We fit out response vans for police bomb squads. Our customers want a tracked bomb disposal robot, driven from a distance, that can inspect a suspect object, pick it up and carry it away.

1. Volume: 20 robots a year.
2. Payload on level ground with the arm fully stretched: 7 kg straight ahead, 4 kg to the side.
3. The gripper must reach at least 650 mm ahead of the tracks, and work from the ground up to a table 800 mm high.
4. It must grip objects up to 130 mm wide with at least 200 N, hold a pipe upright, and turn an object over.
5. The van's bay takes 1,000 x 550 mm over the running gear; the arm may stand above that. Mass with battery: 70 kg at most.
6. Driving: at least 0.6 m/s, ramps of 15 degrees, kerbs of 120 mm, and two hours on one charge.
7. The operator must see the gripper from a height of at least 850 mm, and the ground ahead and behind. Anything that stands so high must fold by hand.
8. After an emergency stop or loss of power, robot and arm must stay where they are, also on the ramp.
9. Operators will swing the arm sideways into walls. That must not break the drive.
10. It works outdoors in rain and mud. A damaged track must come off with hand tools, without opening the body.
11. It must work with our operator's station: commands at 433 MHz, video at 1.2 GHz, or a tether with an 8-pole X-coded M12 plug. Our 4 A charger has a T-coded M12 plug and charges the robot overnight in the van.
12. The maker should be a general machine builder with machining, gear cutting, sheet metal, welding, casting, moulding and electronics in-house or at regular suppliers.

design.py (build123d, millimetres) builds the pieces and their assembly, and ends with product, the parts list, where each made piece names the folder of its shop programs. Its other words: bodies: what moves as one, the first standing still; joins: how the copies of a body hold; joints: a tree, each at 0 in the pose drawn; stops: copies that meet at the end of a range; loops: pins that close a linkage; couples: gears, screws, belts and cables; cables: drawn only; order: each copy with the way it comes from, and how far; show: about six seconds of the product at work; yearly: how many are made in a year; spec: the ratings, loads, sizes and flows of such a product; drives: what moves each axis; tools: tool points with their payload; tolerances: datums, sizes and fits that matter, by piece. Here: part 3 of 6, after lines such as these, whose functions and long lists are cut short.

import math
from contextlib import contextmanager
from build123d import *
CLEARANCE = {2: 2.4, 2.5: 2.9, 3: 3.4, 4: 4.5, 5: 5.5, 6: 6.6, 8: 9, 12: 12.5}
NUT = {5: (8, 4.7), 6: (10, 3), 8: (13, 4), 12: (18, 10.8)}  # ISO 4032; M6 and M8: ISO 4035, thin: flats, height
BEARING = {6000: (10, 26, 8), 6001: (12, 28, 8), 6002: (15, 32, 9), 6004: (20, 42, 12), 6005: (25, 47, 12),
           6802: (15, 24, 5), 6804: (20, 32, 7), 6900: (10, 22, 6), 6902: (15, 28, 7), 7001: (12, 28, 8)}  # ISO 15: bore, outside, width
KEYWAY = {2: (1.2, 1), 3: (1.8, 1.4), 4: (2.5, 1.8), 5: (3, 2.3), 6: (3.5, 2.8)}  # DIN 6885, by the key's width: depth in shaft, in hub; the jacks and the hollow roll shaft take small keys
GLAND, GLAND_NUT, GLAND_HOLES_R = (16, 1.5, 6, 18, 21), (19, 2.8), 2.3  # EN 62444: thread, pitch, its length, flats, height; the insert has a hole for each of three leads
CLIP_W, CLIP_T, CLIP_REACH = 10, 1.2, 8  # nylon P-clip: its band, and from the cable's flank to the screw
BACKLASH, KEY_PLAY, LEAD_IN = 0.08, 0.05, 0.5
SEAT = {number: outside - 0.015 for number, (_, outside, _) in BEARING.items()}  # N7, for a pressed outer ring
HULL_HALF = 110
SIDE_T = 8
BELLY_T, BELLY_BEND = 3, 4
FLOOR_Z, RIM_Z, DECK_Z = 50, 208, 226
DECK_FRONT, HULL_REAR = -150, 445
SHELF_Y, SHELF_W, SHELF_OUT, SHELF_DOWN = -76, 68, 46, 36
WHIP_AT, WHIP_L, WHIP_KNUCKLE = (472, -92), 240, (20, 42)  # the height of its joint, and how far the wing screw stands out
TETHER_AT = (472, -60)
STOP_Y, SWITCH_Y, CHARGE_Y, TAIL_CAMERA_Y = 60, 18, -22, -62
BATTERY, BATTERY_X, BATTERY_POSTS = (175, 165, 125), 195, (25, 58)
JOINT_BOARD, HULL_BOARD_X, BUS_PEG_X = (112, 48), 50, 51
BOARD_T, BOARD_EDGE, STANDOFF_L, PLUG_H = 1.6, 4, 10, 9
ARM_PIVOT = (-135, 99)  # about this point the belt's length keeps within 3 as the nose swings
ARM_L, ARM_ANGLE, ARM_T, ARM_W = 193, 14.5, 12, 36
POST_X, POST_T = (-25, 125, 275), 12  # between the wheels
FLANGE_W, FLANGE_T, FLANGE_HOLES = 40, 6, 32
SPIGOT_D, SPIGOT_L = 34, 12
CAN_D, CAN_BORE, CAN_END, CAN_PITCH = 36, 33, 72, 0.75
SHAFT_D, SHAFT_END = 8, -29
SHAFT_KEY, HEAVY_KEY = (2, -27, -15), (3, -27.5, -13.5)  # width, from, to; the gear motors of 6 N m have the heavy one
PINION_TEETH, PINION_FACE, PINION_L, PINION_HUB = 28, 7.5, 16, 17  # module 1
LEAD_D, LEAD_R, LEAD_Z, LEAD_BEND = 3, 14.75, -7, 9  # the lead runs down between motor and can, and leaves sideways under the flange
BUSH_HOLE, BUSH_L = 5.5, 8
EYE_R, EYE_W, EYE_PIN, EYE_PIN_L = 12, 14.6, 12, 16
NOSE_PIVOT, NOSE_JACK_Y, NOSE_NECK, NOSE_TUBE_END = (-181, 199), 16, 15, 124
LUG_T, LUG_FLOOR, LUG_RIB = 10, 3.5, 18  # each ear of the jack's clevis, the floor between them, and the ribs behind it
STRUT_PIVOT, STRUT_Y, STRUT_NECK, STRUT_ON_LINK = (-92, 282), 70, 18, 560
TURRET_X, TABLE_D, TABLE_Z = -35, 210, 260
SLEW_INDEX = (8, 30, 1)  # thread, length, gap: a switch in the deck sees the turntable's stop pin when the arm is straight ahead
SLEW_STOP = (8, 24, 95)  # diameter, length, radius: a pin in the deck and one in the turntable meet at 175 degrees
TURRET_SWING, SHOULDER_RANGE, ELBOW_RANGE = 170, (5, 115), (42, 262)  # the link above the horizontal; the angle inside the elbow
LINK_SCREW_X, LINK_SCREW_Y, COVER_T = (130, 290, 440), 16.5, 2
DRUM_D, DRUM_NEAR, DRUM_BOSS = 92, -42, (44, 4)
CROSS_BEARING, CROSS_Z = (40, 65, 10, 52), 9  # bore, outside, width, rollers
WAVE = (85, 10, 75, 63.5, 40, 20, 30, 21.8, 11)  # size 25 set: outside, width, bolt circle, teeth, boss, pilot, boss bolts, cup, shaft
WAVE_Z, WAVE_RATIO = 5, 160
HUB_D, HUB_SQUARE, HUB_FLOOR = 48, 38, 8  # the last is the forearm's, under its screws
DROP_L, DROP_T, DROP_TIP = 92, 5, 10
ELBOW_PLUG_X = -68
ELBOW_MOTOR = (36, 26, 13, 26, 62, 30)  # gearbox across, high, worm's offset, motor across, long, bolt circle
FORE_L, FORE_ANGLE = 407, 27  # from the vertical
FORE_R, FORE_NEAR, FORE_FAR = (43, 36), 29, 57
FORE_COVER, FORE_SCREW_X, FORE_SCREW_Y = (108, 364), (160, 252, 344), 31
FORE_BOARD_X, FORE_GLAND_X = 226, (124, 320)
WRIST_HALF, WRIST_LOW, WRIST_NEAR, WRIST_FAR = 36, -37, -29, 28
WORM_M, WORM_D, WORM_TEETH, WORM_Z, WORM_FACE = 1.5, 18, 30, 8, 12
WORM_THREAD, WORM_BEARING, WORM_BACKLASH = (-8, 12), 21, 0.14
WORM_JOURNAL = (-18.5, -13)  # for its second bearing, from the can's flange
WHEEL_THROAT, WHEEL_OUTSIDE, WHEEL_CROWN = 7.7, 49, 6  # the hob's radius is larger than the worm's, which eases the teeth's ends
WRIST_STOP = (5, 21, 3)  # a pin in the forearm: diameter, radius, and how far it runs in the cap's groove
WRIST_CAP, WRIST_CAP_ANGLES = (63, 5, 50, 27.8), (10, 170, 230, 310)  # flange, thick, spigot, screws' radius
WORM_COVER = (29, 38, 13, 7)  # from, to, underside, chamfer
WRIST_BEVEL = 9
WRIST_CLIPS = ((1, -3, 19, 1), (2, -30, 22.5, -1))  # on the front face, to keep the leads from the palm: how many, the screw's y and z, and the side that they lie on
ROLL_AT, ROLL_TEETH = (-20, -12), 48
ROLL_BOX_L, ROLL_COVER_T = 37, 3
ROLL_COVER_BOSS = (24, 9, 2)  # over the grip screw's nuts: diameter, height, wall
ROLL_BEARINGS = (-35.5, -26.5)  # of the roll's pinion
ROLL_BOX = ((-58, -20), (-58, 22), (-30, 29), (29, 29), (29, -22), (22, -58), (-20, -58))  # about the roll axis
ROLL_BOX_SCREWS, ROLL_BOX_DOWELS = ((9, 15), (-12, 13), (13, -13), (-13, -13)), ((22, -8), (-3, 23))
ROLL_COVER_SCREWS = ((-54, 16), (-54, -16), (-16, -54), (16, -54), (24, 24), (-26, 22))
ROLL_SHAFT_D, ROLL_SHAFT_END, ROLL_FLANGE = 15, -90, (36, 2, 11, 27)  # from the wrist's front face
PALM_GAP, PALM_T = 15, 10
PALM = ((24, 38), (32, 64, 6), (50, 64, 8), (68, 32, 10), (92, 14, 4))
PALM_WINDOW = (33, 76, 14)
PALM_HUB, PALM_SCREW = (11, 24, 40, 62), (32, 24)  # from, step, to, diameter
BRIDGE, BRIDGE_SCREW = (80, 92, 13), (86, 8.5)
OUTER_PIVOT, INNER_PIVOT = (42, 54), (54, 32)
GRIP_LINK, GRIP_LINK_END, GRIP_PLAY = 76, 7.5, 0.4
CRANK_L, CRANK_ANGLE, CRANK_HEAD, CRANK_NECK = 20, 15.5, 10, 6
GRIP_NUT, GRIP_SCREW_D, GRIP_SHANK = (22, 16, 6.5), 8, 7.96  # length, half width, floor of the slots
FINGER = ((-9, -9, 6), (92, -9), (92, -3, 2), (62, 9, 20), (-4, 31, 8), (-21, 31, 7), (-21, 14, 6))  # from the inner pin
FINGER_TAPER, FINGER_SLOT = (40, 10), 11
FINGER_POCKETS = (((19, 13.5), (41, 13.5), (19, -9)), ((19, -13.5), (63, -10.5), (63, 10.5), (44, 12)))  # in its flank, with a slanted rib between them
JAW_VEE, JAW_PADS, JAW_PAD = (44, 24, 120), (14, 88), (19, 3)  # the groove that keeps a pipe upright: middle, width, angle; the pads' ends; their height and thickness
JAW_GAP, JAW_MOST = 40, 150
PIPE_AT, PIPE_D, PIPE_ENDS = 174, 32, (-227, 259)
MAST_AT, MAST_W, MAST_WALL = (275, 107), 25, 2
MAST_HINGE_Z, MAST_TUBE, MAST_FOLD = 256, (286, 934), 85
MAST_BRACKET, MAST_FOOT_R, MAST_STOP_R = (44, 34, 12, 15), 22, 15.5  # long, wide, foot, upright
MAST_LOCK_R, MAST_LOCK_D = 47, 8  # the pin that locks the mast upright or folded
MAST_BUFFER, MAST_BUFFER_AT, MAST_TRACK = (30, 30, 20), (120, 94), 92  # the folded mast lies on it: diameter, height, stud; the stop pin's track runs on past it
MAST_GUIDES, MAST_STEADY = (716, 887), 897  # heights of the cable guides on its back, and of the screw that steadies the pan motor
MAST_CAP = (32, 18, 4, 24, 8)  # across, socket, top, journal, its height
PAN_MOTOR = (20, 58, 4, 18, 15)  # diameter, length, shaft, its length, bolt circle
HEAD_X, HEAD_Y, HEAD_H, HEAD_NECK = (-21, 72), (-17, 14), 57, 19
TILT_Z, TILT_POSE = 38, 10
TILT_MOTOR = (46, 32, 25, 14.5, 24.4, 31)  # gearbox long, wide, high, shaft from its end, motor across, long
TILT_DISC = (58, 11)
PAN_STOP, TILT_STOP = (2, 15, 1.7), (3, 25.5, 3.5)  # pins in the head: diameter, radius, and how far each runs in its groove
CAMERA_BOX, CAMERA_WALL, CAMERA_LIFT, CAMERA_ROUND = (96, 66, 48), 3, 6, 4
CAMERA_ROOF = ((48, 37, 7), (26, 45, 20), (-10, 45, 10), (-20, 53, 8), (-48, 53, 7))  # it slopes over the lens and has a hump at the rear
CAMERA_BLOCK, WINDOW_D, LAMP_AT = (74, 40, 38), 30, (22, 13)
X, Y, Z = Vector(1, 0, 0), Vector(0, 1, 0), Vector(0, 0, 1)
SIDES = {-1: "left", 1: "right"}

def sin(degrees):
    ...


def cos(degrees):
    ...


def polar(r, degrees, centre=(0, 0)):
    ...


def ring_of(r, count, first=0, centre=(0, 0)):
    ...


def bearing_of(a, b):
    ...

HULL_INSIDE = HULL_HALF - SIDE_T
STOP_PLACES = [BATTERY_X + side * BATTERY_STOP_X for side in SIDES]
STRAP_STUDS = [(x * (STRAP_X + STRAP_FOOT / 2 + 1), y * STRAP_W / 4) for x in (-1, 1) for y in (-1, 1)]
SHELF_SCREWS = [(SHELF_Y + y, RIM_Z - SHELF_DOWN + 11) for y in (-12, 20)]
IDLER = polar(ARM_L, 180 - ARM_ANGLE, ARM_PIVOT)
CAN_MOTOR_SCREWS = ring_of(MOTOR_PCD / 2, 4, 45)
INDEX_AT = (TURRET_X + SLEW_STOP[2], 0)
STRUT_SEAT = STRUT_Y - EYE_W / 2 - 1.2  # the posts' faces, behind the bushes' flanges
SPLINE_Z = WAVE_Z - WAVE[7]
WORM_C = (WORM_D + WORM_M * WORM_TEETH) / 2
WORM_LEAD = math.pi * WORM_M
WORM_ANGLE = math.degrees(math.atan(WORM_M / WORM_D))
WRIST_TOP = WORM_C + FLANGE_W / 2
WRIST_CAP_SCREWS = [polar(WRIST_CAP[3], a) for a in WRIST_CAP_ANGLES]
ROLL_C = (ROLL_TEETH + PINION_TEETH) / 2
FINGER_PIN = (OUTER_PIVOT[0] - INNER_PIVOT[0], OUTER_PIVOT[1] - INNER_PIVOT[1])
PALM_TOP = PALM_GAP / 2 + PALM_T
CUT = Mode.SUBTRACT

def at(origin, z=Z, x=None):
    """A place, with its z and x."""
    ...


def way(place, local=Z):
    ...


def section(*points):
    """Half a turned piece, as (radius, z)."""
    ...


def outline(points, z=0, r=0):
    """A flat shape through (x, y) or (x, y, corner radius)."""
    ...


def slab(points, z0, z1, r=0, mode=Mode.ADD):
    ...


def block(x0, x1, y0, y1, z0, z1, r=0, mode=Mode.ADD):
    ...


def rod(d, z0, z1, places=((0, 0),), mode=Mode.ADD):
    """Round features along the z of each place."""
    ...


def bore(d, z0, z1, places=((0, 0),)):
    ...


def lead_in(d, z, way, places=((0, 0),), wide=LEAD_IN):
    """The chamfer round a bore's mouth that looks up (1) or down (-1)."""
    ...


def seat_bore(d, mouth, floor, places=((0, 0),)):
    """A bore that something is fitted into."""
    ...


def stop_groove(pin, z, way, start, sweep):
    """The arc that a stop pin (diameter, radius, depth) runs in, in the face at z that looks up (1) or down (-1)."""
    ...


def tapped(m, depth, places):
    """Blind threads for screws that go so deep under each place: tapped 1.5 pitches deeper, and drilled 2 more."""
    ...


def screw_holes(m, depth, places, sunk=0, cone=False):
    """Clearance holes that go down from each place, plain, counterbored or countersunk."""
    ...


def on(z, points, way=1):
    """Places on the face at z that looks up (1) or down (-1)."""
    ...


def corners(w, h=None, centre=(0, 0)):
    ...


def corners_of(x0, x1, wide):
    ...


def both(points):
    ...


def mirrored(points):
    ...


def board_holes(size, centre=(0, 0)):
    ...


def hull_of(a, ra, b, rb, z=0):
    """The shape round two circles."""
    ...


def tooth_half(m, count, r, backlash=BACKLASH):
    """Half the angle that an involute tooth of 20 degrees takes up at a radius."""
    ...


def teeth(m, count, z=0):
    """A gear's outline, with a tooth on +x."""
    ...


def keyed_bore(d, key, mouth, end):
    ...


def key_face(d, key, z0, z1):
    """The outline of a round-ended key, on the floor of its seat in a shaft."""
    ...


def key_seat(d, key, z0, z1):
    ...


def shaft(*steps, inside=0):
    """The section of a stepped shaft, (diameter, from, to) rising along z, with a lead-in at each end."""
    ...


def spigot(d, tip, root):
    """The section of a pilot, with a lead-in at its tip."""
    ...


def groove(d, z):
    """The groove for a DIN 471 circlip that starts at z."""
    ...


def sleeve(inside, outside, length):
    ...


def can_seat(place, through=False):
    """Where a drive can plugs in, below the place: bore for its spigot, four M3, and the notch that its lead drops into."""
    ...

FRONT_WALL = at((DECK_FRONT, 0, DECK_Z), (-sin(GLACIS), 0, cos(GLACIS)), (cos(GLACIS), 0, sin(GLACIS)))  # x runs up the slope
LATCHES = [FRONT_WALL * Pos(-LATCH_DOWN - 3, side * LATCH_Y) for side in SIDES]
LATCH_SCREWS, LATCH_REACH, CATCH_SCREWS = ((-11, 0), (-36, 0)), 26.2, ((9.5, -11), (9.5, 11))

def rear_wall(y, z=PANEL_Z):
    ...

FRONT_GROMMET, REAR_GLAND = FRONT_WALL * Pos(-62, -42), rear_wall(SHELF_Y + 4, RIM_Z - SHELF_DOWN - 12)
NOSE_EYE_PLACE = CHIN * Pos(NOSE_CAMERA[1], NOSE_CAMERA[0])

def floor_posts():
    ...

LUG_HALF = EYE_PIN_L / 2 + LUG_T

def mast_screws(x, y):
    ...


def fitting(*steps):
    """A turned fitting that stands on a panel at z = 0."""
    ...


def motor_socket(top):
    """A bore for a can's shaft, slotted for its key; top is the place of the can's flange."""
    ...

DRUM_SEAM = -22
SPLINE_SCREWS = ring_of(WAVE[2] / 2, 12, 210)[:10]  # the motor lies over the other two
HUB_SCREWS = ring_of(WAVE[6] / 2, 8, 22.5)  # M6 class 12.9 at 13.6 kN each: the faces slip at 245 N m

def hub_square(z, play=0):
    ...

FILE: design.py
def make_hub_disc():
    with BuildPart() as disc:  # clamps the inner ring and centres the flexspline
        revolve(shaft((WAVE[5] - 0.02, WAVE_Z - 4, WAVE_Z), (HUB_D, WAVE_Z, CROSS_Z), (WAVE[5] - 0.02, CROSS_Z, CROSS_Z + 3)), Axis.Z)
        bore(CLEARANCE[6], WAVE_Z, CROSS_Z, HUB_SCREWS)
    return disc.part


def make_circular_spline():
    outside, wide, pcd, pitch = WAVE[:4]
    with BuildPart() as ring:  # z = 0 on its seat, the cup hangs below; the teeth are left smooth
        revolve(shaft((outside, 0, wide), inside=pitch + 0.1), Axis.Z)
        bore(4.5, 0, wide, ring_of(pcd / 2, 12))
    return ring.part


FLEX_BOSS = 5.3


def make_flexspline():
    _, wide, _, pitch, boss, pilot, _, cup, _ = WAVE
    r = pitch / 2 - 0.25
    with BuildPart() as part:
        revolve(section((pilot / 2, -cup), (boss / 2, -cup), (boss / 2, 0.4 - cup), (r - 3, 0.4 - cup), (r - 0.4, 3 - cup), (r - 0.4, -0.8), (r, 0), (r, wide), (r - 1.15, wide),
                        (r - 1.15, 3.4 - cup), (r - 3.4, 1.15 - cup), (boss / 2, 1.15 - cup), (boss / 2, FLEX_BOSS - cup), (pilot / 2, FLEX_BOSS - cup)), Axis.Z)
        bore(CLEARANCE[6], -cup, 0, HUB_SCREWS)
    return part.part


def make_wave_generator():
    with BuildPart() as plug:
        revolve(section((0, 0), (30.2, 0), (30.2, 9.7), (27.8, 9.7), (27.8, 5), (24.3, 5), (24.3, 9.7), (12.5, 9.7), (12.5, 15.2), (0, 15.2)), Axis.Z)
        keyed_bore(WAVE[8], 4, 15.2, 0)
    return plug.part


CAP_ROOM = -36


def make_elbow_cap():
    r, spline = DRUM_D / 2, SPLINE_Z - WAVE[1]
    boss, high = DRUM_BOSS
    with BuildPart() as cap:
        revolve(section((r, DRUM_SEAM - 0.2), (r, DRUM_NEAR + 2), (r - 2, DRUM_NEAR), (boss / 2, DRUM_NEAR), (boss / 2, DRUM_NEAR - high), (9, DRUM_NEAR - high), (9, CAP_ROOM), (33, CAP_ROOM),
                        (33, spline), (WAVE[0] / 2, spline), (WAVE[0] / 2, DRUM_SEAM - 0.2)), Axis.Z)
        screw_holes(4, spline - DRUM_NEAR, on(DRUM_NEAR, SPLINE_SCREWS, -1), sunk=3)
        screw_holes(4, CAP_ROOM - DRUM_NEAR + high, on(CAP_ROOM, ring_of(ELBOW_MOTOR[5] / 2, 4, 45)), cone=True)
    return cap.part


ELBOW_WORM_Z = ELBOW_MOTOR[3] / 2 - ELBOW_MOTOR[1] - 6
ELBOW_PLUG = at((ELBOW_PLUG_X, ELBOW_MOTOR[2] - ELBOW_MOTOR[3] / 2, ELBOW_WORM_Z), -Y)


def make_elbow_motor():
    """Its face lies on z = 0, the shaft points up, the motor lies toward -x."""
    across, high, offset, d, long, pcd = ELBOW_MOTOR
    with BuildPart() as motor:
        rod(across + 2, -high + 4, 0)
        rod(17.96, 0, 3)
        rod(d, -14, long + 14, [at((0, offset, ELBOW_WORM_Z), -X)])
        bore(WAVE[8] + 0.2, -5, 3)
        bore(4, -7, 0, ring_of(pcd / 2, 4, 45))
        rod(15, -5, 1, [ELBOW_PLUG])
        bore(12, -6, 1, [ELBOW_PLUG])
    return motor.part


def make_angle_plug():
    with BuildPart() as plug:  # IEC 61076-2-113 M12, Y-coded
        rod(12, -6, 0)
        rod(14, 0, 7)
        rod(15, -8, 22, [at((0, 0, 8), X)])
    return plug.part


ELBOW_SHAFT_L = SPLINE_Z - DRUM_NEAR + DRUM_BOSS[1]


def make_elbow_motor_shaft():
    with BuildPart() as part:
        revolve(shaft((WAVE[8], -5, 3.5), (14, 3.5, ELBOW_SHAFT_L - 15.2), (WAVE[8], ELBOW_SHAFT_L - 15.2, ELBOW_SHAFT_L - 0.3)), Axis.Z)
        extrude(key_face(WAVE[8], 4, ELBOW_SHAFT_L - 13.5, ELBOW_SHAFT_L - 1.5), 4, dir=X)
        bore(4, ELBOW_SHAFT_L - 10, ELBOW_SHAFT_L, [(0, 0)])
    return part.part


def make_drop_arm():
    with BuildPart() as arm:
        extrude(hull_of((0, 0), DRUM_D / 2, (DROP_L, 0), DROP_TIP), DROP_T)
        extrude(hub_square(0, 0.03), DROP_T, dir=Z, mode=CUT)
        bore(8, 0, DROP_T, [(DROP_L, 0)])
    return arm.part


# ================================================================ forearm: x from the elbow, z to the robot's right
FORE_SCREWS = [(x, side * FORE_SCREW_Y) for x in FORE_SCREW_X for side in SIDES]


def fore_half(x):
    return FORE_R[0] + (FORE_R[1] - FORE_R[0]) * x / FORE_L


def make_forearm():
    (a, b), face, floor = FORE_COVER, FORE_NEAR + COVER_T, FORE_FAR - 3
    wall = lambda x: (x, fore_half(x) - 4, 3.2)
    with BuildPart() as arm:
        extrude(hull_of((0, 0), FORE_R[0], (FORE_L, 0), FORE_R[1], FORE_NEAR), FORE_FAR - FORE_NEAR, dir=Z)
        block(a - 0.2, b + 0.2, -50, 50, FORE_NEAR, face, mode=CUT)
        slab(mirrored([wall(a + 4), *[p for x in FORE_SCREW_X for p in (wall(x - 5), (x - 5, 25, 4), (x + 5, 25, 4), wall(x + 5))], wall(b - 4)]), face, floor, mode=CUT)
        rod(8, floor - 3, floor, board_holes(JOINT_BOARD, (FORE_BOARD_X, 0)))
        bore(3, floor - 3, FORE_FAR, board_holes(JOINT_BOARD, (FORE_BOARD_X, 0)))
        tapped(4, 6, on(face, FORE_SCREWS, -1))
        for x, hole in zip(FORE_GLAND_X, (8, GLAND[0] + 0.2)):
            bore(hole, floor, FORE_FAR, [(x, 0)])
        bore(44, FORE_NEAR + HUB_FLOOR, FORE_FAR)  # the elbow's screws
        seat_bore(20, FORE_NEAR, FORE_FAR)
        bore(CLEARANCE[6], FORE_NEAR, FORE_FAR, HUB_SCREWS)
        tapped(6, 11, on(FORE_NEAR + 5, [(DROP_L, 0)], -1))
        bore(8, FORE_NEAR, FORE_NEAR + 5, [(DROP_L, 0)])
        bore(34, FORE_NEAR + 19, FORE_FAR, [(FORE_L, 0)])  # the wrist's stub
        seat_bore(20, FORE_NEAR, FORE_FAR, [(FORE_L, 0)])
        seat_bore(WRIST_STOP[0], FORE_NEAR, FORE_NEAR + 12.5, [(FORE_L - WRIST_STOP[1], 0)])
        block(FORE_L, FORE_L + 10 + KEYWAY[6][1], -(6 + KEY_PLAY) / 2, (6 + KEY_PLAY) / 2, FORE_NEAR, FORE_FAR, mode=CUT)
    return arm.part


def make_forearm_cover():
    a, b = FORE_COVER
    with BuildPart() as cover:
        slab(((a, -fore_half(a)), (b, -fore_half(b)), (b, fore_half(b)), (a, fore_half(a))), 0, COVER_T, 1)
        bore(CLEARANCE[4], 0, COVER_T, FORE_SCREWS)
    return cover.part


# ================================================================ wrist: x forward from its axis, y up, z to the robot's right
WORM_CAN = at((-WRIST_HALF, WORM_C, WORM_Z), -X, Y)
ROLL_BACK = at((-WRIST_HALF, *ROLL_AT), X, Z)  # x to the right, y down, z forward
WORM_COVER_SCREWS = [(WORM_C + y, WORM_Z + z) for y, z in ((-11, -14), (6, -20), (-1, 16))]
WORM_SEAT = -SPIGOT_L - 0.5
WHEEL_FACE = (WORM_Z - WORM_FACE / 2, WORM_Z + WORM_FACE / 2)

STUB_BEARINGS = (WHEEL_FACE[0] - 1 - BEARING[6900][2], WRIST_FAR - 2 - BEARING[6804][2])


def upright(points):
    """(to the right, up) about the roll axis, as x and y of ROLL_BACK."""
    return [(x, -y) for x, y in points]


def wrist_bevel():
    split(bisect_by=Plane((0, WRIST_TOP - WRIST_BEVEL, WRIST_NEAR), z_dir=(0, 1, -1)), keep=Keep.BOTTOM)


def wrist_clips():
    return [(leads * LEAD_D, at((WRIST_HALF, y, z), X, Y * -side)) for leads, y, z, side in WRIST_CLIPS]


def make_wrist_housing():
    flange, deep, pilot, _ = WRIST_CAP
    front, _, under, _ = WORM_COVER
    with BuildPart() as housing:
        slab(((-WRIST_HALF, WRIST_LOW), (WRIST_HALF, WRIST_LOW), (WRIST_HALF, under), (front, under), (front, WRIST_TOP), (-WRIST_HALF, WRIST_TOP)), WRIST_NEAR, WRIST_FAR)
        wrist_bevel()
        bore(flange + 0.4, WRIST_FAR - deep, WRIST_FAR)
        seat_bore(pilot, WRIST_FAR - deep, WHEEL_FACE[0] - 1)
        seat_bore(SEAT[6900], WHEEL_FACE[0] - 1, STUB_BEARINGS[0])
        bore(17, STUB_BEARINGS[0] - 1, WRIST_FAR)
        tapped(3, 6, on(WRIST_FAR - deep, WRIST_CAP_SCREWS))
        can_seat(WORM_CAN)
        bore(22, 0, -2 * WRIST_HALF, [WORM_CAN])
        seat_bore(SEAT[6802], WORM_SEAT, WORM_SEAT - BEARING[6802][2], [WORM_CAN])
        seat_bore(BEARING[6000][1], -WRIST_HALF - front, -WRIST_HALF - WORM_BEARING, [WORM_CAN])
        tapped(3, 6.5, [at((front, y, z), X) for y, z in WORM_COVER_SCREWS])
        bore(17, 0, 2 * WRIST_HALF, [ROLL_BACK])
        for z0, z1 in ((0, 7), (2 * WRIST_HALF, 2 * WRIST_HALF - 7)):
            seat_bore(SEAT[6902], z0, z1, [ROLL_BACK])
            bore(24, z0, z1 + (z1 - z0) / 7, [ROLL_BACK])
        tapped(4, 8.5, [ROLL_BACK * p for p in on(0, upright(ROLL_BOX_SCREWS), -1)])
        seat_bore(4, 0, 6.5, [ROLL_BACK * Pos(p) for p in upright(ROLL_BOX_DOWELS)])
        tapped(4, 6, [place for _, place in wrist_clips()])
    return housing.part


def make_wrist_cap():
    flange, deep, pilot, _ = WRIST_CAP
    with BuildPart() as cap:
        revolve(shaft((pilot - 0.03, STUB_BEARINGS[1], WRIST_FAR - deep), (flange, WRIST_FAR - deep, WRIST_FAR), inside=27), Axis.Z)
        seat_bore(SEAT[6804], STUB_BEARINGS[1], WRIST_FAR - 2)
        stop_groove(WRIST_STOP, WRIST_FAR, 1, 90, 180)
        screw_holes(3, deep, on(WRIST_FAR, WRIST_CAP_SCREWS), sunk=3)
    return cap.part


STUB_END = FORE_NEAR + 18.7


def make_wrist_stub():
    with BuildPart() as stub:
        revolve(shaft((10, STUB_BEARINGS[0], WHEEL_FACE[0] - 1), (13, WHEEL_FACE[0] - 1, WHEEL_FACE[0]), (16, *WHEEL_FACE), (23, WHEEL_FACE[1], STUB_BEARINGS[1]), (20, STUB_BEARINGS[1], STUB_END)), Axis.Z)
        key_seat(16, 5, WHEEL_FACE[0] + 0.5, WHEEL_FACE[1] - 1.5)
        key_seat(20, 6, FORE_NEAR + 2, FORE_NEAR + 16)
        tapped(8, 13, on(STUB_END, [(0, 0)]))
    return stub.part


def make_wrist_spacer():
    return sleeve(20.1, 23.5, FORE_NEAR - WRIST_FAR + 2)


def make_worm_wheel():
    pitch, half = WORM_M * WORM_TEETH / 2, WORM_FACE / 2
    flank = [polar(r, 180 / WORM_TEETH - tooth_half(WORM_M, WORM_TEETH, r, WORM_BACKLASH)) for r in (pitch - 0.8 * WORM_M, pitch, pitch + 1.3 * WORM_M)]
    left, right = ([(x, side * y) for x, y in ((pitch - 1.25 * WORM_M, flank[0][1] - 0.1), *flank)] for side in SIDES)
    space = Face(Wire([Edge.make_line(left[1], left[0]), Edge.make_line(left[0], right[0]), Edge.make_line(*right[:2]), Edge.make_three_point_arc(*right[1:]),
                       Edge.make_line(right[3], left[3]), Edge.make_three_point_arc(*left[:0:-1])]))
    hob = Axis((WORM_C + WHEEL_CROWN, 0, 0), Y)
    gap = Rot(-WORM_ANGLE, 0, 0) * revolve(space.rotate(hob, -45), hob, 90)
    with BuildPart() as wheel:  # about its middle plane; the teeth wrap round the worm
        rod(WHEEL_OUTSIDE, -half, half)
        Torus(WORM_C, WHEEL_THROAT, mode=CUT)
        add([Rot(0, 0, (k + 0.5) * 360 / WORM_TEETH) * gap for k in range(WORM_TEETH)], mode=CUT)
        keyed_bore(15.97, 5, half, -half)
    return wheel.part


WORM_GAP = (WORM_D / 2 - 1.25 * WORM_M, WORM_D / 2 + WORM_M, WORM_LEAD / 2 - 2.5 * WORM_M * math.tan(math.radians(20)))  # root, tip, width at the root


def make_worm():
    """In the frame of its can; a gap of the thread lies on +x at the wheel's middle."""
    root, tip, floor = WORM_GAP
    z0, z1 = (-WRIST_HALF - x for x in WORM_THREAD[::-1])
    seat = -WRIST_HALF - WORM_BEARING
    flare = (tip + 0.5 - root) * math.tan(math.radians(20))
    gap = sweep(section((root, -floor / 2), (tip + 0.5, -floor / 2 - flare), (tip + 0.5, floor / 2 + flare), (root, floor / 2)), Helix(WORM_LEAD, WORM_LEAD, WORM_D / 2), is_frenet=True)
    with BuildPart() as worm:
        revolve(shaft((10, seat - BEARING[6000][2] + 0.3, seat), (14, seat, z0), (2 * tip, z0, z1), (14, z1, WORM_JOURNAL[0]), (BEARING[6802][0], *WORM_JOURNAL)), Axis.Z)
        for k in range(-4, 3):
            add(Pos(0, 0, k * WORM_LEAD - WRIST_HALF) * gap, mode=CUT)
        motor_socket(Pos())
        tapped(6, 8.5, on(seat - BEARING[6000][2] + 0.3, [(0, 0)], -1))
    return worm.part


def make_worm_cover():
    x0, x1, under, edge = WORM_COVER
    with BuildPart() as cover:
        slab(((x0, under + 0.2), (x1, under + 0.2), (x1, WRIST_TOP - edge), (x1 - edge, WRIST_TOP), (x0, WRIST_TOP)), WRIST_NEAR, WRIST_FAR)
        wrist_bevel()
        bore(21, 0, 6, [at((x0, WORM_C, WORM_Z), X)])
        screw_holes(3, x1 - x0, [at((x1, y, z), X) for y, z in WORM_COVER_SCREWS], sunk=3.5)
    return cover.part


ROLL_CANS = (at((-ROLL_C, 0, 0), Z, Y), at((0, ROLL_C, 0), Z, X))  # roll, grip; their leads leave along x


def make_roll_box():
    """In the frame ROLL_BACK."""
    with BuildPart() as box:
        slab(upright(ROLL_BOX), -ROLL_BOX_L, 0, 4)
        bore(ROLL_TEETH + 2.5, -ROLL_BOX_L, -SPIGOT_L)
        bore(23, -ROLL_BOX_L, 0)
        for can in ROLL_CANS:
            can_seat(can)
        roll, grip = ROLL_CANS
        bore(PINION_TEETH + 3, ROLL_BEARINGS[1] + BEARING[6802][2], 0, [roll])
        seat_bore(SEAT[6802], ROLL_BEARINGS[1] + BEARING[6802][2], ROLL_BEARINGS[0], [roll])
        bore(21, -ROLL_BOX_L, 0, [roll])
        bore(SPIGOT_D, -ROLL_BOX_L, 0, [grip])
        seat_bore(4, 0, -6.5, upright(ROLL_BOX_DOWELS))
        screw_holes(4, SPIGOT_L, on(-SPIGOT_L, upright(ROLL_BOX_SCREWS), -1), sunk=4.5)
        tapped(3, 5, on(-ROLL_BOX_L, upright(ROLL_COVER_SCREWS), -1))
    return box.part


def make_roll_pinion():
    """In the frame of its can."""
    top, collar = -SPIGOT_L - 1, ROLL_BEARINGS[1] + BEARING[6802][2]
    with BuildPart() as pinion:  # it runs in bearings of its own, so that the gear motor's shaft takes torque alone
        extrude(teeth(1, PINION_TEETH, top), PINION_FACE, dir=-Z)
        rod(17.5, collar, top - PINION_FACE)
        revolve(spigot(15.01, ROLL_BEARINGS[0], collar), Axis.Z)
        keyed_bore(SHAFT_D, HEAVY_KEY[0], top, ROLL_BEARINGS[0])
    return pinion.part


def make_pinion_spacer():
    return sleeve(15.1, 17.5, ROLL_BEARINGS[1] - ROLL_BEARINGS[0] - BEARING[6802][2])


def make_roll_cover():
    d, high, wall = ROLL_COVER_BOSS
    with BuildPart() as cover:
        slab(upright(ROLL_BOX), 0, ROLL_COVER_T, 4)
        rod(d, -high, 0)
        bore(d - 2 * wall, wall - high, ROLL_COVER_T)
        bore(CLEARANCE[3], 0, ROLL_COVER_T, upright(ROLL_COVER_SCREWS))
    return cover.part


# along the roll axis, z from the wrist's front face
ROLL_TEETH_Z = -2 * WRIST_HALF - SPIGOT_L - 1 - PINION_FACE
GRIP_TEETH_Z = -2 * WRIST_HALF + SHAFT_END
ROLL_CLIP_Z = ROLL_SHAFT_END + 1.5
THRUST = (8, 16, 5)
GRIP_END = GRIP_TEETH_Z - 7
GRIP_KEY = (3, GRIP_END + 0.5, GRIP_END + 12.5)
GRIP_TAIL = (GRIP_END - 2 * NUT[GRIP_SCREW_D][1] - 1.5, GRIP_END + 1)  # M8, for two locked nuts that take the pull of closing: 130 MPa when the motor stalls


def make_roll_shaft():
    d, z0, z1, pcd = ROLL_FLANGE
    with BuildPart() as part:
        revolve(shaft((ROLL_SHAFT_D, ROLL_SHAFT_END, 0), (19, 0, z0), (d, z0, z1), (13.98, z1, z1 + 3), inside=8.5), Axis.Z)
        groove(ROLL_SHAFT_D, ROLL_CLIP_Z - 0.1)
        bore(10, ROLL_SHAFT_END, ROLL_SHAFT_END + 5.5)
        key_seat(ROLL_SHAFT_D, 3, ROLL_SHAFT_END + 6, ROLL_SHAFT_END + 16)
        bore(4, z0, z1, ring_of(pcd / 2, 4, 45))
    return part.part


def make_roll_gear():
    with BuildPart() as gear:
        extrude(teeth(1, ROLL_TEETH, ROLL_TEETH_Z), PINION_FACE, dir=Z)
        rod(21, ROLL_TEETH_Z, -2 * WRIST_HALF - 0.5)
        rod(19, ROLL_TEETH_Z, -2 * WRIST_HALF)
        keyed_bore(ROLL_SHAFT_D, 3, -2 * WRIST_HALF, ROLL_TEETH_Z)
        bore(25, ROLL_TEETH_Z, ROLL_CLIP_Z + 1.05)
    return gear.part


def make_grip_gear():
    with BuildPart() as gear:
        extrude(teeth(1, ROLL_TEETH, GRIP_TEETH_Z), PINION_FACE, dir=Z)
        rod(16, GRIP_END, GRIP_TEETH_Z)
        keyed_bore(GRIP_SCREW_D, GRIP_KEY[0], ROLL_SHAFT_END - THRUST[2], GRIP_END)
        bore(THRUST[1] + 1, ROLL_SHAFT_END - THRUST[2], 0)
    return gear.part


GRIP_THREAD = (PALM_HUB[1] + 4, BRIDGE[0] - 1)
GRIP_SHANK_END = GRIP_THREAD[0] - 4
GRIP_TIP = (BRIDGE[1] + 1.1, BRIDGE[1] + 10.5)  # M6, for the washer and two locked nuts that take the thrust of opening


def make_grip_screw():
    with BuildPart() as screw:
        revolve(shaft((GRIP_SCREW_D, *GRIP_TAIL), (GRIP_SHANK, GRIP_TAIL[1], GRIP_SHANK_END), (GRIP_SCREW_D, GRIP_SHANK_END, GRIP_THREAD[1]), (6, GRIP_THREAD[1], GRIP_TIP[1])), Axis.Z)
        key_seat(GRIP_SCREW_D, *GRIP_KEY)
    return screw.part


def make_thrust_washer():
    return sleeve(THRUST[0] + 0.3, THRUST[1], 1.5)


def make_thrust_race():
    with BuildPart() as part:  # the shaft's washer with the ring of balls
        revolve(section((THRUST[0] / 2, 0), (THRUST[1] / 2, 0), (THRUST[1] / 2, 1.5), (7, 1.5), (7, THRUST[2] - 1.5), (5, THRUST[2] - 1.5), (5, 1.5), (THRUST[0] / 2, 1.5)), Axis.Z)
    return part.part


# ================================================================ gripper: x forward, y to the robot's left, z up
def make_palm_hub():
    x0, step, x1, d = PALM_HUB
    back = at((x0, 0, 0), X)
    with BuildPart() as hub:
        rod(d, 0, step - x0, [back])
        for side in SIDES:
            block(step, x1, *sorted((side * 18, side * 30)), -PALM_GAP / 2, PALM_GAP / 2)
        seat_bore(14, 0, 3.5, [back])
        bore(9, 0, step - x0, [back])
        screw_holes(4, step - x0, [at((step, y, z), X) for y, z in ring_of(ROLL_FLANGE[3] / 2, 4, 45)], sunk=5)
        bore(CLEARANCE[5], -PALM_GAP, PALM_GAP, both([PALM_SCREW]))
    return hub.part


def palm_plate(pin, hub, bridge):
    with BuildPart() as plate:
        slab(mirrored(PALM), 0, PALM_T)
        block(*PALM_WINDOW[:2], -PALM_WINDOW[2], PALM_WINDOW[2], 0, PALM_T, 6, CUT)
        bore(pin, 0, PALM_T, both([OUTER_PIVOT, INNER_PIVOT]))
        bore(hub, 0, PALM_T, both([PALM_SCREW]))
        bore(bridge, 0, PALM_T, both([BRIDGE_SCREW]))
    return plate.part


def make_upper_palm():
    return palm_plate(6, CLEARANCE[5], CLEARANCE[4])


def make_lower_palm():
    return palm_plate(5, 5, 4)


def make_palm_bridge():
    x0, x1, half = BRIDGE
    with BuildPart() as bridge:
        block(x0, x1, -half, half, -PALM_GAP / 2, PALM_GAP / 2, 2)
        seat_bore(8, x1 - x0, 0, [at((x0, 0, 0), X)])
        bore(CLEARANCE[4], -PALM_GAP, PALM_GAP, both([BRIDGE_SCREW]))
    return bridge.part


LINK_HALF = (PALM_GAP - GRIP_PLAY) / 2


def make_grip_nut():
    long, half, floor = GRIP_NUT
    r = CRANK_HEAD / 2 + 0.05
    with BuildPart() as nut:
        block(-long / 2, long / 2, -half, half, -LINK_HALF, LINK_HALF, 1)
        for side in SIDES:
            block(-r, r, *sorted((side * floor, side * (half + 10))), -LINK_HALF, LINK_HALF, 3.5, CUT)
        bore(GRIP_SCREW_D, -long, long, [at((0, 0, 0), X)])
    return nut.part


def grip_link(crank):
    with BuildPart() as link:
        extrude(hull_of((0, 0), GRIP_LINK_END, (GRIP_LINK, 0), GRIP_LINK_END, -LINK_HALF), 2 * LINK_HALF, dir=Z)
        if crank:
            head = polar(CRANK_L, -90 - CRANK_ANGLE)
            extrude(hull_of((0, 0), GRIP_LINK_END - 1, polar(CRANK_L - 4.5, -90 - CRANK_ANGLE), CRANK_NECK / 2, -LINK_HALF), 2 * LINK_HALF, dir=Z)
            rod(CRANK_HEAD, -LINK_HALF, LINK_HALF, [head])
            fillet([e for e in link.edges().filter_by(Axis.Z) if e.center().Y < -1 and e.is_interior], 2)
        bore(6.03, -LINK_HALF, LINK_HALF, [(0, 0), (GRIP_LINK, 0)])
    return link.part


def make_outer_link():
    return grip_link(False)


def make_crank_link():
    return grip_link(True)


def finger_face(side):
    """The slanted outer face, x toward the tip."""
    (xa, ya, _), (xb, yb, _) = FINGER[4], FINGER[3]
    along = Vector(xb - xa, side * (yb - ya)).normalized()
    return at((xa, side * ya, 0), Vector(-along.Y, along.X) * side, along)


def finger(side):
    (start, tip), (middle, wide, angle), jaw = FINGER_TAPER, JAW_VEE, FINGER[0][1]
    vee = ((middle - wide / 2, jaw), (middle, jaw + wide / 2 * cos(angle / 2) / sin(angle / 2), 4.2), (middle + wide / 2, jaw))
    with BuildPart() as part:
        slab([(p[0], side * p[1], *p[2:]) for p in (FINGER[0], *vee, *FINGER[1:])], -PALM_TOP, PALM_TOP)
        for way in SIDES:
            extrude(Plane.XZ * outline(((start, way * PALM_TOP), (FINGER[1][0], way * PALM_TOP), (FINGER[1][0], way * tip))), 40, dir=Y, both=True, mode=CUT)
        block(-30, FINGER_SLOT, -40, 40, -PALM_GAP / 2, PALM_GAP / 2, mode=CUT)
        for pocket in FINGER_POCKETS:
            extrude(finger_face(side) * outline([(s, -side * z) for s, z in pocket], 0, 2.2), -4, mode=CUT)
        pins = [(0, 0), (FINGER_PIN[0], side * FINGER_PIN[1])]
        bore(6, 0, PALM_TOP, pins)
        bore(5, 0, -PALM_TOP, pins)
    return part.part


def make_left_finger():
    return finger(1)


def make_right_finger():
    return finger(-1)


def jaw_pad(x0, x1):
    high, t = JAW_PAD
    with BuildPart() as pad:
        block(x0, x1, -high / 2, high / 2, 0, t, 2)
    return pad.part


def make_jaw_pad():
    return jaw_pad(JAW_VEE[0] + JAW_VEE[1] / 2, JAW_PADS[1])


def make_heel_pad():
    return jaw_pad(JAW_PADS[0], JAW_VEE[0] - JAW_VEE[1] / 2)


def make_pipe():
    """About the middle of its cross piece."""
    low, high = PIPE_ENDS
    with BuildPart() as pipe:
        revolve(shaft((PIPE_D + 5, low, low + 66), (PIPE_D, low + 66, high - 80), (PIPE_D + 6, high - 80, high - 72), (PIPE_D + 1, high - 72, high - 40), (PIPE_D - 2, high - 40, high - 14), (PIPE_D + 4, high - 14, high)), Axis.Z)
        block(-JAW_GAP / 2, JAW_GAP / 2, -JAW_GAP / 2, JAW_GAP / 2, -26, 26, 4)
        rod(PIPE_D - 6, 0, 34, [at((0, 0, 8), X)])
        rod(PIPE_D + 2, 34, 88, [at((0, 0, 8), X)])
        bore(PIPE_D - 10, low + 4, high)
        bore(PIPE_D - 10, 40, 88, [at((0, 0, 8), X)])
        for angle in (0, 60, 120):  # notches in the branch's end
            extrude(at((82, 0, 8), X) * Rot(0, 0, angle) * outline(corners_of(-20, 20, 7)), 6, dir=X, mode=CUT)
    return pipe.part


# ================================================================ mast
MAST_SOCKET = MAST_W - 2 * MAST_WALL
MAST_PLUG = (MAST_TUBE[0] - MAST_HINGE_Z, 34)  # where the foot's plug starts, and its length
MAST_FOOT_SCREWS, MAST_TOP_SCREW = (6, 28), 10
MAST_CABLE, MAST_LEAD_Z = 6, (56, 548, 566)  # one jacketed cable goes in at the foot; the leads of head and camera leave near the top
STEADY_SCREW = at((-MAST_W / 2, 0, MAST_STEADY - MAST_TUBE[0]), -X)
MAST_LEADS = [at((MAST_W / 2, 0, z), X) for z in MAST_LEAD_Z]


def make_mast_bracket():
    """y = 0 on the face that the foot turns on, z = 0 on the deck."""
    long, wide, foot, upright = MAST_BRACKET
    high = MAST_HINGE_Z - DECK_Z
    locks = [polar(MAST_LOCK_R, 90 + fold, (0, high)) for fold in (0, MAST_FOLD)]
    top, front = locks[0][1] + 12, locks[1][0] - 12
    with BuildPart() as bracket:
        block(-long / 2, long / 2, -wide, 0, 0, foot)
        extrude(Plane.XZ * outline(((-long / 2, 0), (long / 2, 0), (long / 2, high, 20), (MAST_W / 2, top, 10), (-MAST_W / 2, top, 10), (front, high + 14, 10), (front, high - 8, 10), (-long / 2, foot + 4, 4.2))), upright, dir=-Y)
        seat_bore(MAST_LOCK_D + 0.1, -upright, 0, [at((x, 0, z), Y) for x, z in locks])
        bore(8, 0, -upright, [at((0, 0, high), Y)])
        seat_bore(14, 0, -3.5, [at((0, 0, high), Y)])
        seat_bore(5, 0, -upright, [at((0, 0, high - MAST_STOP_R), Y)])
        screw_holes(6, foot, on(foot, mast_screws(0, -wide)))
    return bracket.part


def make_mast_foot():
    """About its hinge, y up the mast, z = 0 on the bracket."""
    start, long = MAST_PLUG
    half = MAST_SOCKET / 2 - 0.1
    with BuildPart() as foot:
        rod(2 * MAST_FOOT_R, 0, MAST_W)
        block(-MAST_W / 2, MAST_W / 2, 0, start, 0, MAST_W)
        fillet([e for e in foot.edges().filter_by(Axis.Z) if e.is_interior], 4.2)
        block(-half, half, start, start + long, MAST_W / 2 - half, MAST_W / 2 + half)
        rod(13.96, -3, 0)
        bore(8.5, -3, MAST_W)
        with BuildSketch():  # the stop pin's track
            SlotArc(CenterArc((0, 0), MAST_STOP_R, -90, MAST_TRACK), 5.04)
        extrude(amount=6, mode=CUT)
        bore(5, 0, MAST_W, [(0, start + y) for y in MAST_FOOT_SCREWS])
        bore(MAST_LOCK_D + 0.1, 0, MAST_W, [(0, MAST_LOCK_R)])
    return foot.part


def make_star_knob():
    with BuildPart() as knob:  # DIN 6336, 40, with an M8 stud
        revolve(shaft((8, -40, 0), (18, 0, 12), (40, 12, 25)), Axis.Z)
        bore(12, 12, 25, ring_of(22, 7))
    return knob.part


def make_lock_pin():
    with BuildPart() as pin:  # ball lock pin 8 x 40; its balls are left out
        revolve(shaft((MAST_LOCK_D, -48, 0), (12, 0, 2.5), (MAST_LOCK_D, 2.5, 20.5)), Axis.Z)
        extrude(hull_of((-12.5, 0), 7.5, (12.5, 0), 7.5, 2.5), 15, dir=Z)
    return pin.part


def mast_pegs(end, across):
    """The two screws of the cap, under the tube's end."""
    return [at((side * 5, side * across / 2, end - MAST_TOP_SCREW), Y * side) for side in SIDES]


def make_mast_tube():
    long = MAST_TUBE[1] - MAST_TUBE[0]
    with BuildPart() as tube:
        block(-MAST_W / 2, MAST_W / 2, -MAST_W / 2, MAST_W / 2, 0, long)
        block(-MAST_SOCKET / 2, MAST_SOCKET / 2, -MAST_SOCKET / 2, MAST_SOCKET / 2, 0, long, mode=CUT)
        screw_holes(5, MAST_WALL, [at((0, MAST_W / 2, z), Y) for z in MAST_FOOT_SCREWS])
        bore(MAST_LOCK_D + 0.5, -MAST_W, MAST_W, [at((0, 0, MAST_LOCK_R - MAST_PLUG[0]), Y)])
        bore(3.1, 0, -MAST_WALL, mast_pegs(long, MAST_W))  # the tips of the cap's screws peg it
        bore(10, 0, -MAST_WALL, MAST_LEADS[:1])
        bore(8, 0, -MAST_WALL, MAST_LEADS[1:])
        bore(2.5, 0, -MAST_WALL, [STEADY_SCREW])
    return tube.part


def make_cable_guide():
    with BuildPart() as guide:  # on the mast's back at z = 0; y runs up the mast
        block(-10, 10, -10, 10, 0, 3, 2)
        rod(7, 3, 38)
        rod(22, -6, 6, [at((0, 0, 47), Y)])
        bore(12, -6, 6, [at((0, 0, 47), Y)])
    return guide.part


def make_mast_cap():
    """z = 0 on its top."""
    across, socket, top, journal, high = MAST_CAP
    half = MAST_W / 2 + 0.1
    with BuildPart() as cap:
        block(-across / 2 - 1, across / 2 + 1, -across / 2 - 1, across / 2 + 1, -top - socket, 0, 3)
        block(-half, half, -half, half, -top - socket, -top, mode=CUT)
        bore(5, -top - socket, -top, corners(2 * half - 3.4))  # reliefs for the tube's corners
        revolve(spigot(journal - 0.02, high, 0), Axis.Z)
        stop_groove(PAN_STOP, 0, 1, -TURRET_SWING, 2 * TURRET_SWING)
        bore(journal - 4, 0, high)
        bore(9, -top, 0)
        screw_holes(2, top, on(0, ring_of(PAN_MOTOR[4] / 2, 2)))
        bore(3, 0, -6, mast_pegs(-top, across + 2))
    return cap.part


def make_pan_motor():
    d, long, spindle, _, pcd = PAN_MOTOR
    with BuildPart() as motor:
        revolve(shaft((d - 1, -long, -26), (d, -26, 0), (8.96, 0, 2)), Axis.Z)
        bore(spindle + 0.2, -4, 2)
        bore(2, -5, 0, ring_of(pcd / 2, 2))
    return motor.part


def d_shaft(d, z0, z1, flat):
    with BuildPart() as part:
        revolve(shaft((d, z0, z1)), Axis.Z)
        block(d / 2 - 0.5, d, -d, d, z1 - flat, z1, mode=CUT)
    return part.part


def make_pan_motor_shaft():
    return d_shaft(PAN_MOTOR[2], -4, PAN_MOTOR[3] + 3, 9)


TILT_SCREWS = corners(33, 18, (TILT_MOTOR[0] / 2 - TILT_MOTOR[3], 0))
PAN_SCREW_Y = 13
HEAD_LID_SCREWS = ((HEAD_X[0] + 5, 13), (-HEAD_X[0] - 5, 13), (HEAD_X[1] - 4, HEAD_NECK + 4), (HEAD_X[1] - 4, HEAD_H - 4))
HEAD_LEAD = at((HEAD_X[1], TILT_Z, -HEAD_Y[0] - 6), X)
HEAD_SHAPE = ((HEAD_X[0], 0), (-HEAD_X[0], 0), (-HEAD_X[0], HEAD_NECK, 4.2), (HEAD_X[1], HEAD_NECK, 4), (HEAD_X[1], HEAD_H, 4), (HEAD_X[0], HEAD_H, 9))


def make_head_housing():
    """y up the mast, z to the robot's left."""
    long, wide, _, end, d, _ = TILT_MOTOR
    near, far = -HEAD_Y[0], -HEAD_Y[1] - 2
    pan = at((0, 0, 0), Y)
    with BuildPart() as housing:
        slab(HEAD_SHAPE, far, near)
        block(-end - 2.5, HEAD_X[1] - 8, TILT_Z - wide / 2 - 0.5, TILT_Z + wide / 2 + 0.5, far + 3, near, 3.2, CUT)
        bore(11, far, far + 3, [(0, TILT_Z)])
        screw_holes(3, 3, on(far, [(x, TILT_Z + y) for x, y in TILT_SCREWS], -1), cone=True)
        tapped(3, 4, on(near, HEAD_LID_SCREWS))
        seat_bore(MAST_CAP[3] + 2, 0, MAST_CAP[4], [pan])
        seat_bore(PAN_STOP[0], 0, 6.5, [pan * Pos(PAN_STOP[1], 0)])
        seat_bore(TILT_STOP[0], far, far + 6.5, [(0, TILT_Z - TILT_STOP[1])])
        bore(PAN_MOTOR[2], 0, TILT_Z - wide / 2, [pan])
        bore(3, 0, 10, [at((0, PAN_SCREW_Y, 0), -X)])
        bore(CLEARANCE[3], 10, -HEAD_X[0], [at((0, PAN_SCREW_Y, 0), -X)])
        bore(BUSH_HOLE, 0, -10, [HEAD_LEAD])
    return housing.part


def make_head_lid():
    with BuildPart() as lid:
        slab(HEAD_SHAPE, 0, COVER_T)
        bore(CLEARANCE[3], 0, COVER_T, HEAD_LID_SCREWS)
    return lid.part


def make_tilt_motor():
    """Its face lies on z = 0, the shaft points up."""
    long, wide, high, end, d, motor_l = TILT_MOTOR
    with BuildPart() as motor:
        block(-end, long - end, -wide / 2, wide / 2, -high, 0, 3)
        rod(d, 0, motor_l, [at((long - end, 0, -high / 2), X)])
        rod(10, 0, 0.8)
        bore(6.1, -12, 0.8)
        bore(3, -6, 0, TILT_SCREWS)
    return motor.part


def make_tilt_motor_shaft():
    return d_shaft(6, -12, 14, 11)


DISC_SCREWS = ring_of(20, 4, 45)


def make_tilt_disc():
    d, t = TILT_DISC
    with BuildPart() as disc:
        revolve(shaft((d, 0, t), inside=6), Axis.Z)
        bore(4, 0, t, DISC_SCREWS)
        bore(4, 0, 12, [at((0, 0, t / 2), Y)])
        bore(4.5, 12, d, [at((0, 0, t / 2), Y)])
        lead_in(6, 0, -1)
        stop_groove(TILT_STOP, 0, -1, 180, 180)
    return disc.part


CAMERA_SHAPE = (*[(side * CAMERA_BOX[0] / 2, CAMERA_LIFT - CAMERA_BOX[1] / 2, 7) for side in SIDES], *CAMERA_ROOF)
CAMERA_LID_SCREWS = corners(CAMERA_BOX[0] - 12, CAMERA_BOX[1] - 12, (0, CAMERA_LIFT))
CAMERA_SCREWS = corners(50, 22, (0, CAMERA_LIFT))
CAMERA_LEAD = at((-CAMERA_BOX[0] / 2, CAMERA_LIFT, CAMERA_BOX[2] / 2), -X)
LAMPS = [(CAMERA_LIFT + side * LAMP_AT[0], CAMERA_BOX[2] / 2) for side in SIDES]


def make_camera_housing():
    """x forward from the tilt axis, y up, z = 0 on the disc."""
    long, high, wide = CAMERA_BOX
    x, y = long / 2 - 6, high / 2 - CAMERA_WALL
    front = lambda y, z: at((long / 2, y, z), X)
    with BuildPart() as housing:
        slab(CAMERA_SHAPE, 0, wide)
        fillet(housing.edges().group_by(Axis.Z)[0], CAMERA_ROUND)
        slab([(x, CAMERA_LIFT + y) for x, y in mirrored(((-x, y - 12), (12 - x, y), (x - 12, y), (x, y - 12)))], CAMERA_WALL + 1, wide, 5.2, CUT)
        screw_holes(4, CAMERA_WALL + 1, on(CAMERA_WALL + 1, DISC_SCREWS), cone=True)
        tapped(3, 6, on(wide, CAMERA_LID_SCREWS))
        bore(WINDOW_D + 0.1, 0, -3, [front(CAMERA_LIFT, wide / 2)])
        bore(WINDOW_D - 4, 0, -7, [front(CAMERA_LIFT, wide / 2)])
        tapped(8, 11, [front(*p) for p in LAMPS])
        bore(BUSH_HOLE, 0, -7, [CAMERA_LEAD])
    return housing.part


def make_camera_lid():
    with BuildPart() as lid:
        slab(CAMERA_SHAPE, 0, COVER_T)
        bore(CLEARANCE[3], 0, COVER_T, CAMERA_LID_SCREWS + CAMERA_SCREWS)
    return lid.part


def make_zoom_camera():
    """Hangs under z = 0, on the lid."""
    long, high, wide = CAMERA_BLOCK
    with BuildPart() as camera:
        block(-long / 2, long / 2 - 8, CAMERA_LIFT - high / 2, CAMERA_LIFT + high / 2, -wide - 4, 0, 2)
        rod(WINDOW_D, 0, 10, [at((long / 2 - 8, CAMERA_LIFT, -CAMERA_BOX[2] / 2), X)])
        bore(3, -6, 0, CAMERA_SCREWS)
    return camera.part


def make_window():
    with BuildPart() as glass:
        rod(WINDOW_D, 0, 2)
    return glass.part


def make_lamp():
    return fitting((8, -7, 0), (13, 0, 7))


# ================================================================ putting it together
PLACES, BODIES, JOINS, JOINTS, COUPLES, DRIVES, STEPS = {}, {"hull": []}, [], [], [], [], [[]]
SCREW_KINDS = {"Cap screw": "ISO4762", "Alloy cap screw": "ISO4762", "Button screw": "ISO7380", "Sunk screw": "ISO10642", "Hex screw": "ISO4017", "Set screw": "ISO4026"}
FLIP = Rot(180, 0, 0)


def xyz(v):
    return [round(c, 4) + 0 for c in v]


def spot(place, *point):
    return xyz((place * Pos(*point)).position)


def up(z):
    return Pos(0, 0, z)


def copy_of(name, place, body):
    PLACES.setdefault(name, []).append(place)
    copy = f"{name}-{len(PLACES[name])}"
    BODIES.setdefault(body, []).append(copy)
    return copy


def put(copies, side, travel=60, **how):
    STEPS[-1].append({"put": list(copies), **(how or {"from": xyz(side), "travel": travel})})


def fit(name, place, body, side=Z, travel=60, join=None, first=None):
    """One copy, in one step. It comes from that side of its own place, and last of all makes the move 'first'."""
    copy = copy_of(name, place, body)
    put([copy], way(place, side), travel, **({"path": [xyz(way(place, first)), xyz(way(place, side * travel))]} if first else {}))
    if join:
        JOINS.append([copy, *join])
    return copy


def fit_all(name, places, body, side=Z, travel=60, join=None):
    """Several copies; those that come from one side share a step."""
    copies, steps = [copy_of(name, place, body) for place in places], {}
    for copy, place in zip(copies, places):
        steps.setdefault(tuple(xyz(way(place, side))), []).append(copy)
    for direction, step in steps.items():
        put(step, direction, travel)
    if join:
        JOINS.extend([copy, *join] for copy in copies)
    return copies


def screws(kind, m, length, places, body):
    return fit_all(f"{kind} screw M{m}x{length}", places, body, travel=length + 25)


def fit_unit(*parts, side=Z, travel=60):
    """The parts of one bought unit, each as (name, place, body)."""
    copies = [copy_of(*part) for part in parts]
    put(copies, way(parts[0][1], side), travel)
    return copies


def bearing(number, place, outer, inner, side=Z, seat=None, journal=None, travel=60):
    rings = fit_unit((f"Bearing {number} outer ring", place, outer), (f"Bearing {number} inner ring", place, inner), side=side, travel=travel)
    JOINS.extend([ring, other, "press"] for ring, other in zip(rings, (seat, journal)) if other)
    return rings


def circlip(d, place, body, side=Z):
    return fit(f"Circlip {d}", place, body, side)


@contextmanager
def bench(name, side=None, travel=100, **how):
    """What is fitted within is built aside, and then put on as one."""
    STEPS.append([])
    yield
    steps = STEPS.pop()
    STEPS[-1].append({"group": name, "steps": steps})
    put(["@" + name], side, travel, **how)


def joint(name, parent, place, kind="hinge", axis=Z, **more):
    """The body that moves has the joint's name."""
    JOINTS.append({"name": name, "type": kind, "on": parent, "moves": name, "at": spot(place, 0, 0, 0), "axis": xyz(way(place, axis)), **more})


def couple(follows, drive, ratio, *between, **more):
    COUPLES.append({"follows": follows, "drive": drive, "ratio": round(ratio, 6), "between": list(between), **more})


def driven(name, by, rated, peak, speed, **more):
    DRIVES.append({"joint": name, "by": list(by), "rated": rated, "peak": peak, "speed": speed, **more})


def meshed(gear, count, other, centre):
    """Where a gear of 'other' teeth lies, with its centre given in the frame of its mate."""
    line = bearing_of((0, 0), centre)
    return gear * Pos(centre) * Rot(0, 0, line + 180 + (180 + line * count) / other)


def within(frame, place):
    return tuple((frame.inverse() * place).position)[:2]


def cable_bush(place, body, wall):
    fit("Cable bush", place, body, travel=10, join=(wall, "press"))


def p_clip(d, place, body):
    fit(f"P-clip {d}", place, body, travel=20)
    screws("Button", 4, 8, [place * up(2 * CLIP_T)], body)


def gland(place, wall, body, travel):
    fit("Gland", place, body)
    fit("Gland nut", place * up(-wall) * FLIP, body, travel=travel)


def dowels(size, places, body, seat, side=Z):
    return fit_all("Dowel " + size, places, body, side, join=(seat, "press"))

def drive_can(name, seat, place, body, head, rotor, pinion=None):
    """A gear motor in its can, screwed to its seat; rotor is the place of its shaft. As the can goes home, its lead drops into the slit seal."""
    fit("Lead seal", place, body, travel=20, join=(seat, "glue"))
    with bench(name + " can", way(place)):
        motor = fit_unit((f"Gear motor {head}", place, body), (f"Gear motor {head} shaft", rotor, name + " motor"))
        flange = fit("Can flange", place, body, -Z)
        screws("Sunk", 3, 8, [place * p for p in on(-SPIGOT_L, CAN_MOTOR_SCREWS, -1)], body)
        can = fit("Can", place, body, travel=100)
        fit("Dark can cap" if name == "wrist" else "Can cap", place * up(CAN_END), body, join=(can, "press"))
        if pinion:
            motor.append(fit("Motor pinion", rotor * pinion, name + " motor", way(pinion.inverse(), -Z)))
            screws("Set", 3, 4, [rotor * pinion * at((-SHAFT_D / 2 - 4, 0, PINION_L - 4), -X)], name + " motor")
    screws("Cap", 3, 45 if name == "turret" else 12, [place * p for p in on(FLANGE_T, corners(FLANGE_HOLES))], body)
    joint(name + " motor", body, place)
    return motor


def panel_fitting(name, place, wall, thread=16):
    copy = fit(name, place, "hull")
    fit(f"Panel nut M{thread}", place * up(-wall) * FLIP, "hull", travel=120 if thread > 10 and wall == BELLY_T else 40)
    return copy


def capped_socket(name, place):
    panel_fitting(name, place, BELLY_T)
    fit("Socket cap", place * up(11), "hull")


def board(name, place, size, body, screw):
    copy = fit(name, place, body)
    screws("Cap", 3, screw, [place * p for p in on(BOARD_T, board_holes(size))], body)
    return copy


# ---------------------------------------------------------------- hull
def side_at(side, x=0, z=0, out=0, turn=0):
    """On one side of the hull, z outward; x is turned up from the rear by so many degrees."""
    return at((x, side * (HULL_HALF + out), z), Y * side, (cos(turn), 0, sin(turn)))


NOSE_JACK = at((NOSE_PIVOT[0], NOSE_JACK_Y, NOSE_PIVOT[1]), (IDLER[0] - NOSE_PIVOT[0], 0, IDLER[1] - NOSE_PIVOT[1]), -Y)
NOSE_POST = NOSE_JACK * at((STRUT_Y - STRUT_SEAT, 0, 0), -X)
NOSE_LUG = at((NOSE_POST * up(EYE_PIN_L / 2)).position, -Y, way(FRONT_WALL, X))
NOSE_AXIS = at((ARM_PIVOT[0], 0, ARM_PIVOT[1]), Y, (-cos(ARM_ANGLE), 0, sin(ARM_ANGLE)))
SLEW_PIN = Pos(*INDEX_AT, TABLE_Z - 0.5 - SLEW_STOP[1])
INDEX = SLEW_PIN * up(-SLEW_INDEX[2])
HULL_SIDES = {}


def fit_hull():
    belly = fit("Belly", Pos(), "hull")
    fit_all("Standoff", floor_posts(), "hull", -Z, join=(belly, "press"))
    fit_all("Stud", [Pos(BATTERY_X + x, y, FLOOR_Z) for x, y in STRAP_STUDS], "hull", -Z, join=(belly, "press"))
    fit_all("Clinch nut M5", [rear_wall(*p) * up(-BELLY_T) * FLIP for p in SHELF_SCREWS], "hull", travel=120, join=(belly, "press"))
    fit_all("Clinch nut M4", [place * p for place in LATCHES for p in on(-BELLY_T, LATCH_SCREWS, -1)], "hull", travel=120, join=(belly, "press"))
    fit("Jack lug", NOSE_LUG, "hull", Y, join=(belly, "weld"))
    for side in SIDES:
        fit("Lug rib", NOSE_LUG * up(side * (LUG_HALF - LUG_T / 2) - SIDE_T / 2), "hull", Z * side, 180, join=(belly, "weld"), first=Y * -5)
    for side, word in SIDES.items():
        HULL_SIDES[side] = fit(word.title() + " side", side_at(side), "hull", join=(belly, "weld"))
    tube = fit("Pivot tube", NOSE_AXIS, "hull", travel=260)
    JOINS.extend([tube, plate, "weld"] for plate in HULL_SIDES.values())
    for side, plate in HULL_SIDES.items():  # fillet welds all round, from outside
        fit_all("Rail post", [at((x, side * HULL_HALF, 0), X * side, Y * side) for x in POST_X], "hull", X, join=(plate, "weld"))
    for side, plate in HULL_SIDES.items():
        fit_all("Battery stop", [at((x, side * HULL_INSIDE, FLOOR_Z + BELLY_T), X * -side, Y * -side) for x in STOP_PLACES], "hull", Y, 180, join=(plate, "weld"))
    for name, y in (("Stop button", STOP_Y), ("Main switch", SWITCH_Y), ("Hull camera", TAIL_CAMERA_Y)):
        panel_fitting(name, rear_wall(y), BELLY_T)
    capped_socket("Charging socket", rear_wall(CHARGE_Y))
    panel_fitting("Hull camera", NOSE_EYE_PLACE, BELLY_T)
    fit("Grommet 3x8x3", FRONT_GROMMET, "hull")
    fit("Aerial shelf", Pos(HULL_REAR, SHELF_Y, RIM_Z), "hull", X)
    screws("Button", 5, 10, [rear_wall(*p) * up(BELLY_T) for p in SHELF_SCREWS], "hull")
    capped_socket("Tether socket", Pos(*TETHER_AT, RIM_Z))
    panel_fitting("Whip aerial", Pos(*WHIP_AT, RIM_Z), BELLY_T, 10)
    gland(REAR_GLAND, BELLY_T, "hull", 120)
